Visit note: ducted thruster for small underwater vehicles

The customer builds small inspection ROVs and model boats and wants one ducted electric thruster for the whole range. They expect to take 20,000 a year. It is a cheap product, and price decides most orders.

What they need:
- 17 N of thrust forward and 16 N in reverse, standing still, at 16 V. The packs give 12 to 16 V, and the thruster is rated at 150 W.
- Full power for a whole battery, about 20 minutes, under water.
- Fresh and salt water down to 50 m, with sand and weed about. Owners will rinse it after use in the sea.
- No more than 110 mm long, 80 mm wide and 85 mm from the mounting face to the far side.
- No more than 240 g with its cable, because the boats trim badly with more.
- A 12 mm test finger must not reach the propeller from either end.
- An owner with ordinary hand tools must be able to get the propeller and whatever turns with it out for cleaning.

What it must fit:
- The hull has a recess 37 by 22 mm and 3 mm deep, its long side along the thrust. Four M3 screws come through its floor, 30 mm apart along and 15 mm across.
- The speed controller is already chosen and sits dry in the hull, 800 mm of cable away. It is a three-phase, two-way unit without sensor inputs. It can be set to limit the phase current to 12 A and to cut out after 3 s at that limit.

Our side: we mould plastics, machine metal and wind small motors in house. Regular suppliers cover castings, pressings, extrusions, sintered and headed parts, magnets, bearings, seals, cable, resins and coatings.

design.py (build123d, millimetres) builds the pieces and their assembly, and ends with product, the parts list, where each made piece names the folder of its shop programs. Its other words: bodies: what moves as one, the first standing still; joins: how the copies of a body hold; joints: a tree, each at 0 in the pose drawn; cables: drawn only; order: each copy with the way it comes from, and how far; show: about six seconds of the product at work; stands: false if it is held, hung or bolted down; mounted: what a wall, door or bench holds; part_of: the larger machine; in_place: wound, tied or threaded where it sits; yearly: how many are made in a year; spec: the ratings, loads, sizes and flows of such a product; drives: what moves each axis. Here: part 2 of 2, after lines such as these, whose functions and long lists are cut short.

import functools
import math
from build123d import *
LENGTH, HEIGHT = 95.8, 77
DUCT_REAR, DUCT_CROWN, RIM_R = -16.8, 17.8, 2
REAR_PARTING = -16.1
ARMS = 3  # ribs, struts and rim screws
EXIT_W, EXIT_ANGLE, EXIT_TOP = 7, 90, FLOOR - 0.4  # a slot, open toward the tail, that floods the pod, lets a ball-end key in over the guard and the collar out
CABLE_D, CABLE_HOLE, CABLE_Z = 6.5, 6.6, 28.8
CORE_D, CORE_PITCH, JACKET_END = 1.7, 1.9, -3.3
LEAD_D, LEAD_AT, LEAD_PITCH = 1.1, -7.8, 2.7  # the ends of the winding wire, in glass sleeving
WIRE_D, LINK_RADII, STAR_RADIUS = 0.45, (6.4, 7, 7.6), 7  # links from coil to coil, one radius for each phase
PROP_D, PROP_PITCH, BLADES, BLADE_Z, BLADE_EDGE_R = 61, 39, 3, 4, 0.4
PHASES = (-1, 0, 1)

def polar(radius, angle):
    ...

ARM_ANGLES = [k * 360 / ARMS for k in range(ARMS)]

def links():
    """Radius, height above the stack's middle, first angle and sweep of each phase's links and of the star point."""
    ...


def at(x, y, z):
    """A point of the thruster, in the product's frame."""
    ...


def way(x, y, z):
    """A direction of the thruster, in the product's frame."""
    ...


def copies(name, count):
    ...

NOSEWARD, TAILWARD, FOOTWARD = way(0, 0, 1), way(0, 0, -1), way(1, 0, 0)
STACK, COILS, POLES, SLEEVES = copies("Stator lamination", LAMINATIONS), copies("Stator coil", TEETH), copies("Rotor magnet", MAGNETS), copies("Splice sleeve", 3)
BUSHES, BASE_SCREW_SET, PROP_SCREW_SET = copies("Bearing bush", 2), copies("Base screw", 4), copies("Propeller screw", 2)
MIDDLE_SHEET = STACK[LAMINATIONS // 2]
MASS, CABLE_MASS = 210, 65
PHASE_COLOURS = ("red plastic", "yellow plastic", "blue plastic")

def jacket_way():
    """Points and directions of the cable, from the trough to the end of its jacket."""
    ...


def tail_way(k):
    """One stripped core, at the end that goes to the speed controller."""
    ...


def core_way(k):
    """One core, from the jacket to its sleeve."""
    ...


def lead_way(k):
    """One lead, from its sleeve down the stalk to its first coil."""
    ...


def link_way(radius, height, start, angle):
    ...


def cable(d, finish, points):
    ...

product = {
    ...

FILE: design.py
    "joins": [
        # The inserts are knurled and set with heat
        *[[insert, "Duct-1", "press"] for insert in copies("Foot insert", 4)],
        *[[insert, "Carrier-1", "press"] for insert in copies("Pod insert", 2)],
        *[[sheet, before, "press"] for before, sheet in zip(STACK, STACK[1:])],
        *[[sheet, "Motor base-1", "glue"] for sheet in STACK],  # the finished stack, in one go
        ["Slot insulation-1", MIDDLE_SHEET, "glue"],  # it is fused to every sheet
        *[[coil, "Slot insulation-1", "tie"] for coil in COILS],
        ["Stator resin-1", "Motor base-1", "glue"],  # it bonds to stack, coils and leads too
        *[[sleeve, "Stator resin-1", "glue"] for sleeve in SLEEVES],
        *[["Splice resin-1", piece, "glue"] for piece in ("Carrier-1", "Stator resin-1")],  # it bonds to sleeves, cores and the roughened jacket too
        *[[bush, "Motor base-1", "press"] for bush in BUSHES],
        ["Shaft-1", "Rotor plate-1", "press"],  # with retaining compound, which keeps the water out of the seat
        *[[piece, "Rotor plate-1", "glue"] for piece in ("Flux ring-1", "Thrust washer-1")],
        *[[pole, "Flux ring-1", "glue"] for pole in POLES],
        # Threadlocker, which seals the threads and which a hand tool still undoes
        ["Set screw-1", "Collar-1", "glue"],
        *[[screw, "Rotor plate-1", "glue"] for screw in PROP_SCREW_SET],
        *[[screw, "Motor base-1", "glue"] for screw in BASE_SCREW_SET],
        *[[screw, insert, "glue"] for screw, insert in zip(copies("Nose screw", 2), copies("Pod insert", 2))],
    ],
    "joints": [{"name": "propeller", "type": "hinge", "on": "housing", "moves": "rotor", "at": at(0, 0, BLADE_Z), "axis": NOSEWARD}],
    # 0.019 N m/A before losses: rated at 9 A, peak at the controller's limit of 12 A; about 8000 rpm without load at 16 V.
    "drives": [{"joint": "propeller", "by": [MIDDLE_SHEET, "Rotor magnet-1"], "rated": 0.17, "peak": 0.22, "speed": 48000, "brake": False}],
    # Supply: one rail, 12 to 16 V at 9 A, from the vehicle's 3S or 4S pack through its switch and a 12 A fuse to the speed controller,
    # a sensorless two-way unit in the vehicle, which is left out. The winding has 0.42 ohm between lines, so the controller must limit
    # the phase current to 12 A at any throttle, and cut out after 3 s at that limit (a failed start, weed in the propeller).
    # Its three phases reach the motor by one 950 mm polyurethane cable of 3 x 0.75 mm2 (12 A): core, sleeve (12 A),
    # lead (the winding's own wire, potted all along), three coils in series, star point. The thruster has no brake, encoder, sensor or stop button.
    "cables": [
        cable(CABLE_D, "black plastic", jacket_way()),
        *[cable(CORE_D, colour, tail_way(k)) for k, colour in zip(PHASES, PHASE_COLOURS)],
        *[cable(CORE_D, colour, core_way(k)) for k, colour in zip(PHASES, PHASE_COLOURS)],
        *[cable(LEAD_D, colour, lead_way(k)) for k, colour in zip(PHASES, PHASE_COLOURS)],
        *[cable(WIRE_D, "copper", link_way(*link)) for link in links()],
    ],
    "order": [
        {"put": ["Duct-1"]},
        {"put": copies("Foot insert", 4), "from": FOOTWARD, "travel": 10},
        {"group": "drive unit", "steps": [
            {"put": ["Carrier-1"]},
            {"put": copies("Pod insert", 2), "from": NOSEWARD, "travel": 12},
            {"group": "motor", "steps": [
                {"put": ["Motor base-1"]},
                {"group": "stator", "steps": [
                    {"put": STACK[:1]},
                    *[{"put": [sheet], "from": TAILWARD, "travel": 3} for sheet in STACK[1:]],  # the die does this
                    {"put": ["Slot insulation-1"], "in_place": "poured"},  # dipped hot in a fluidised bed
                    *[{"put": [coil], "in_place": "wound"} for coil in COILS]]},  # on a flyer winder, with both ends of the stack free
                {"put": ["@stator"], "from": TAILWARD, "travel": 22},
                {"put": SLEEVES, "from": NOSEWARD, "travel": 8},  # soldered onto the leads
                # Under vacuum, in a split mould that closes on the flange; its lid holds the sleeves, and its screws and centre pin plug the base's holes
                {"put": ["Stator resin-1"], "in_place": "poured"},
                {"put": BUSHES[:1], "from": TAILWARD, "travel": 8},
                {"put": BUSHES[1:], "from": NOSEWARD, "travel": 20},
                {"group": "bell", "steps": [
                    {"put": ["Rotor plate-1"]},
                    {"put": ["Shaft-1"], "from": TAILWARD, "travel": 40},
                    {"put": ["Thrust washer-1"], "from": NOSEWARD, "travel": 34},
                    {"put": ["Flux ring-1"], "from": NOSEWARD, "travel": 36},
                    {"put": POLES, "from": NOSEWARD, "travel": 30}]},  # north and south in turn, down into the comb; the cured bell is balanced with dabs of epoxy
                {"put": ["@bell"], "from": TAILWARD, "travel": 32},
                {"put": ["Collar-1"], "from": NOSEWARD, "travel": 14},
                {"put": ["Set screw-1"], "from": way(*polar(1, EXIT_ANGLE), 0), "travel": 14}]},
            {"put": ["@motor"], "from": TAILWARD, "travel": 22},  # with sealant on the mouth of the socket
            {"put": BASE_SCREW_SET, "from": NOSEWARD, "travel": 24},
            # The cable is pressed into its notch from the nose, and its cores, now in the sleeves' slots, are soldered.
            # The trough is filled under vacuum, nose up, with a silicone dam over the jacket; nothing is bent afterwards.
            {"put": ["Splice resin-1"], "in_place": "poured"},
            {"put": ["Propeller-1"], "from": TAILWARD, "travel": 30},
            {"put": PROP_SCREW_SET, "from": TAILWARD, "travel": 10},
            {"put": ["Nose cap-1"], "from": NOSEWARD, "travel": 12},
            {"put": copies("Nose screw", 2), "from": NOSEWARD, "travel": 25}]},
        {"put": ["@drive unit"], "from": NOSEWARD, "travel": 45},
        *[{"put": [screw], "from": way(*polar(1, a), 0), "travel": 18} for screw, a in zip(copies("Rim screw", ARMS), ARM_ANGLES)],
    ],
    "show": [{"move": {"propeller": 1440}, "seconds": 3.5}, {"move": {"propeller": 0}, "seconds": 2.5}],
    "spec": {
        "grams": MASS - CABLE_MASS,
        "size": [LENGTH, None, None],
        "volts": 16,
        "watts": 150,
        "loads": [{"on": "Propeller-1", "newtons": 17, "way": NOSEWARD}, {"on": "Propeller-1", "newtons": 16, "way": TAILWARD}, {"joint": "propeller", "newton_metres": 0.17}],
        "flows": [{"of": "sea water", "bar": 0.1, "in": at(*polar(27, 60), DUCT_CROWN), "out": at(*polar(27, 0), REAR_PARTING), "bore": 6}],
    },
}
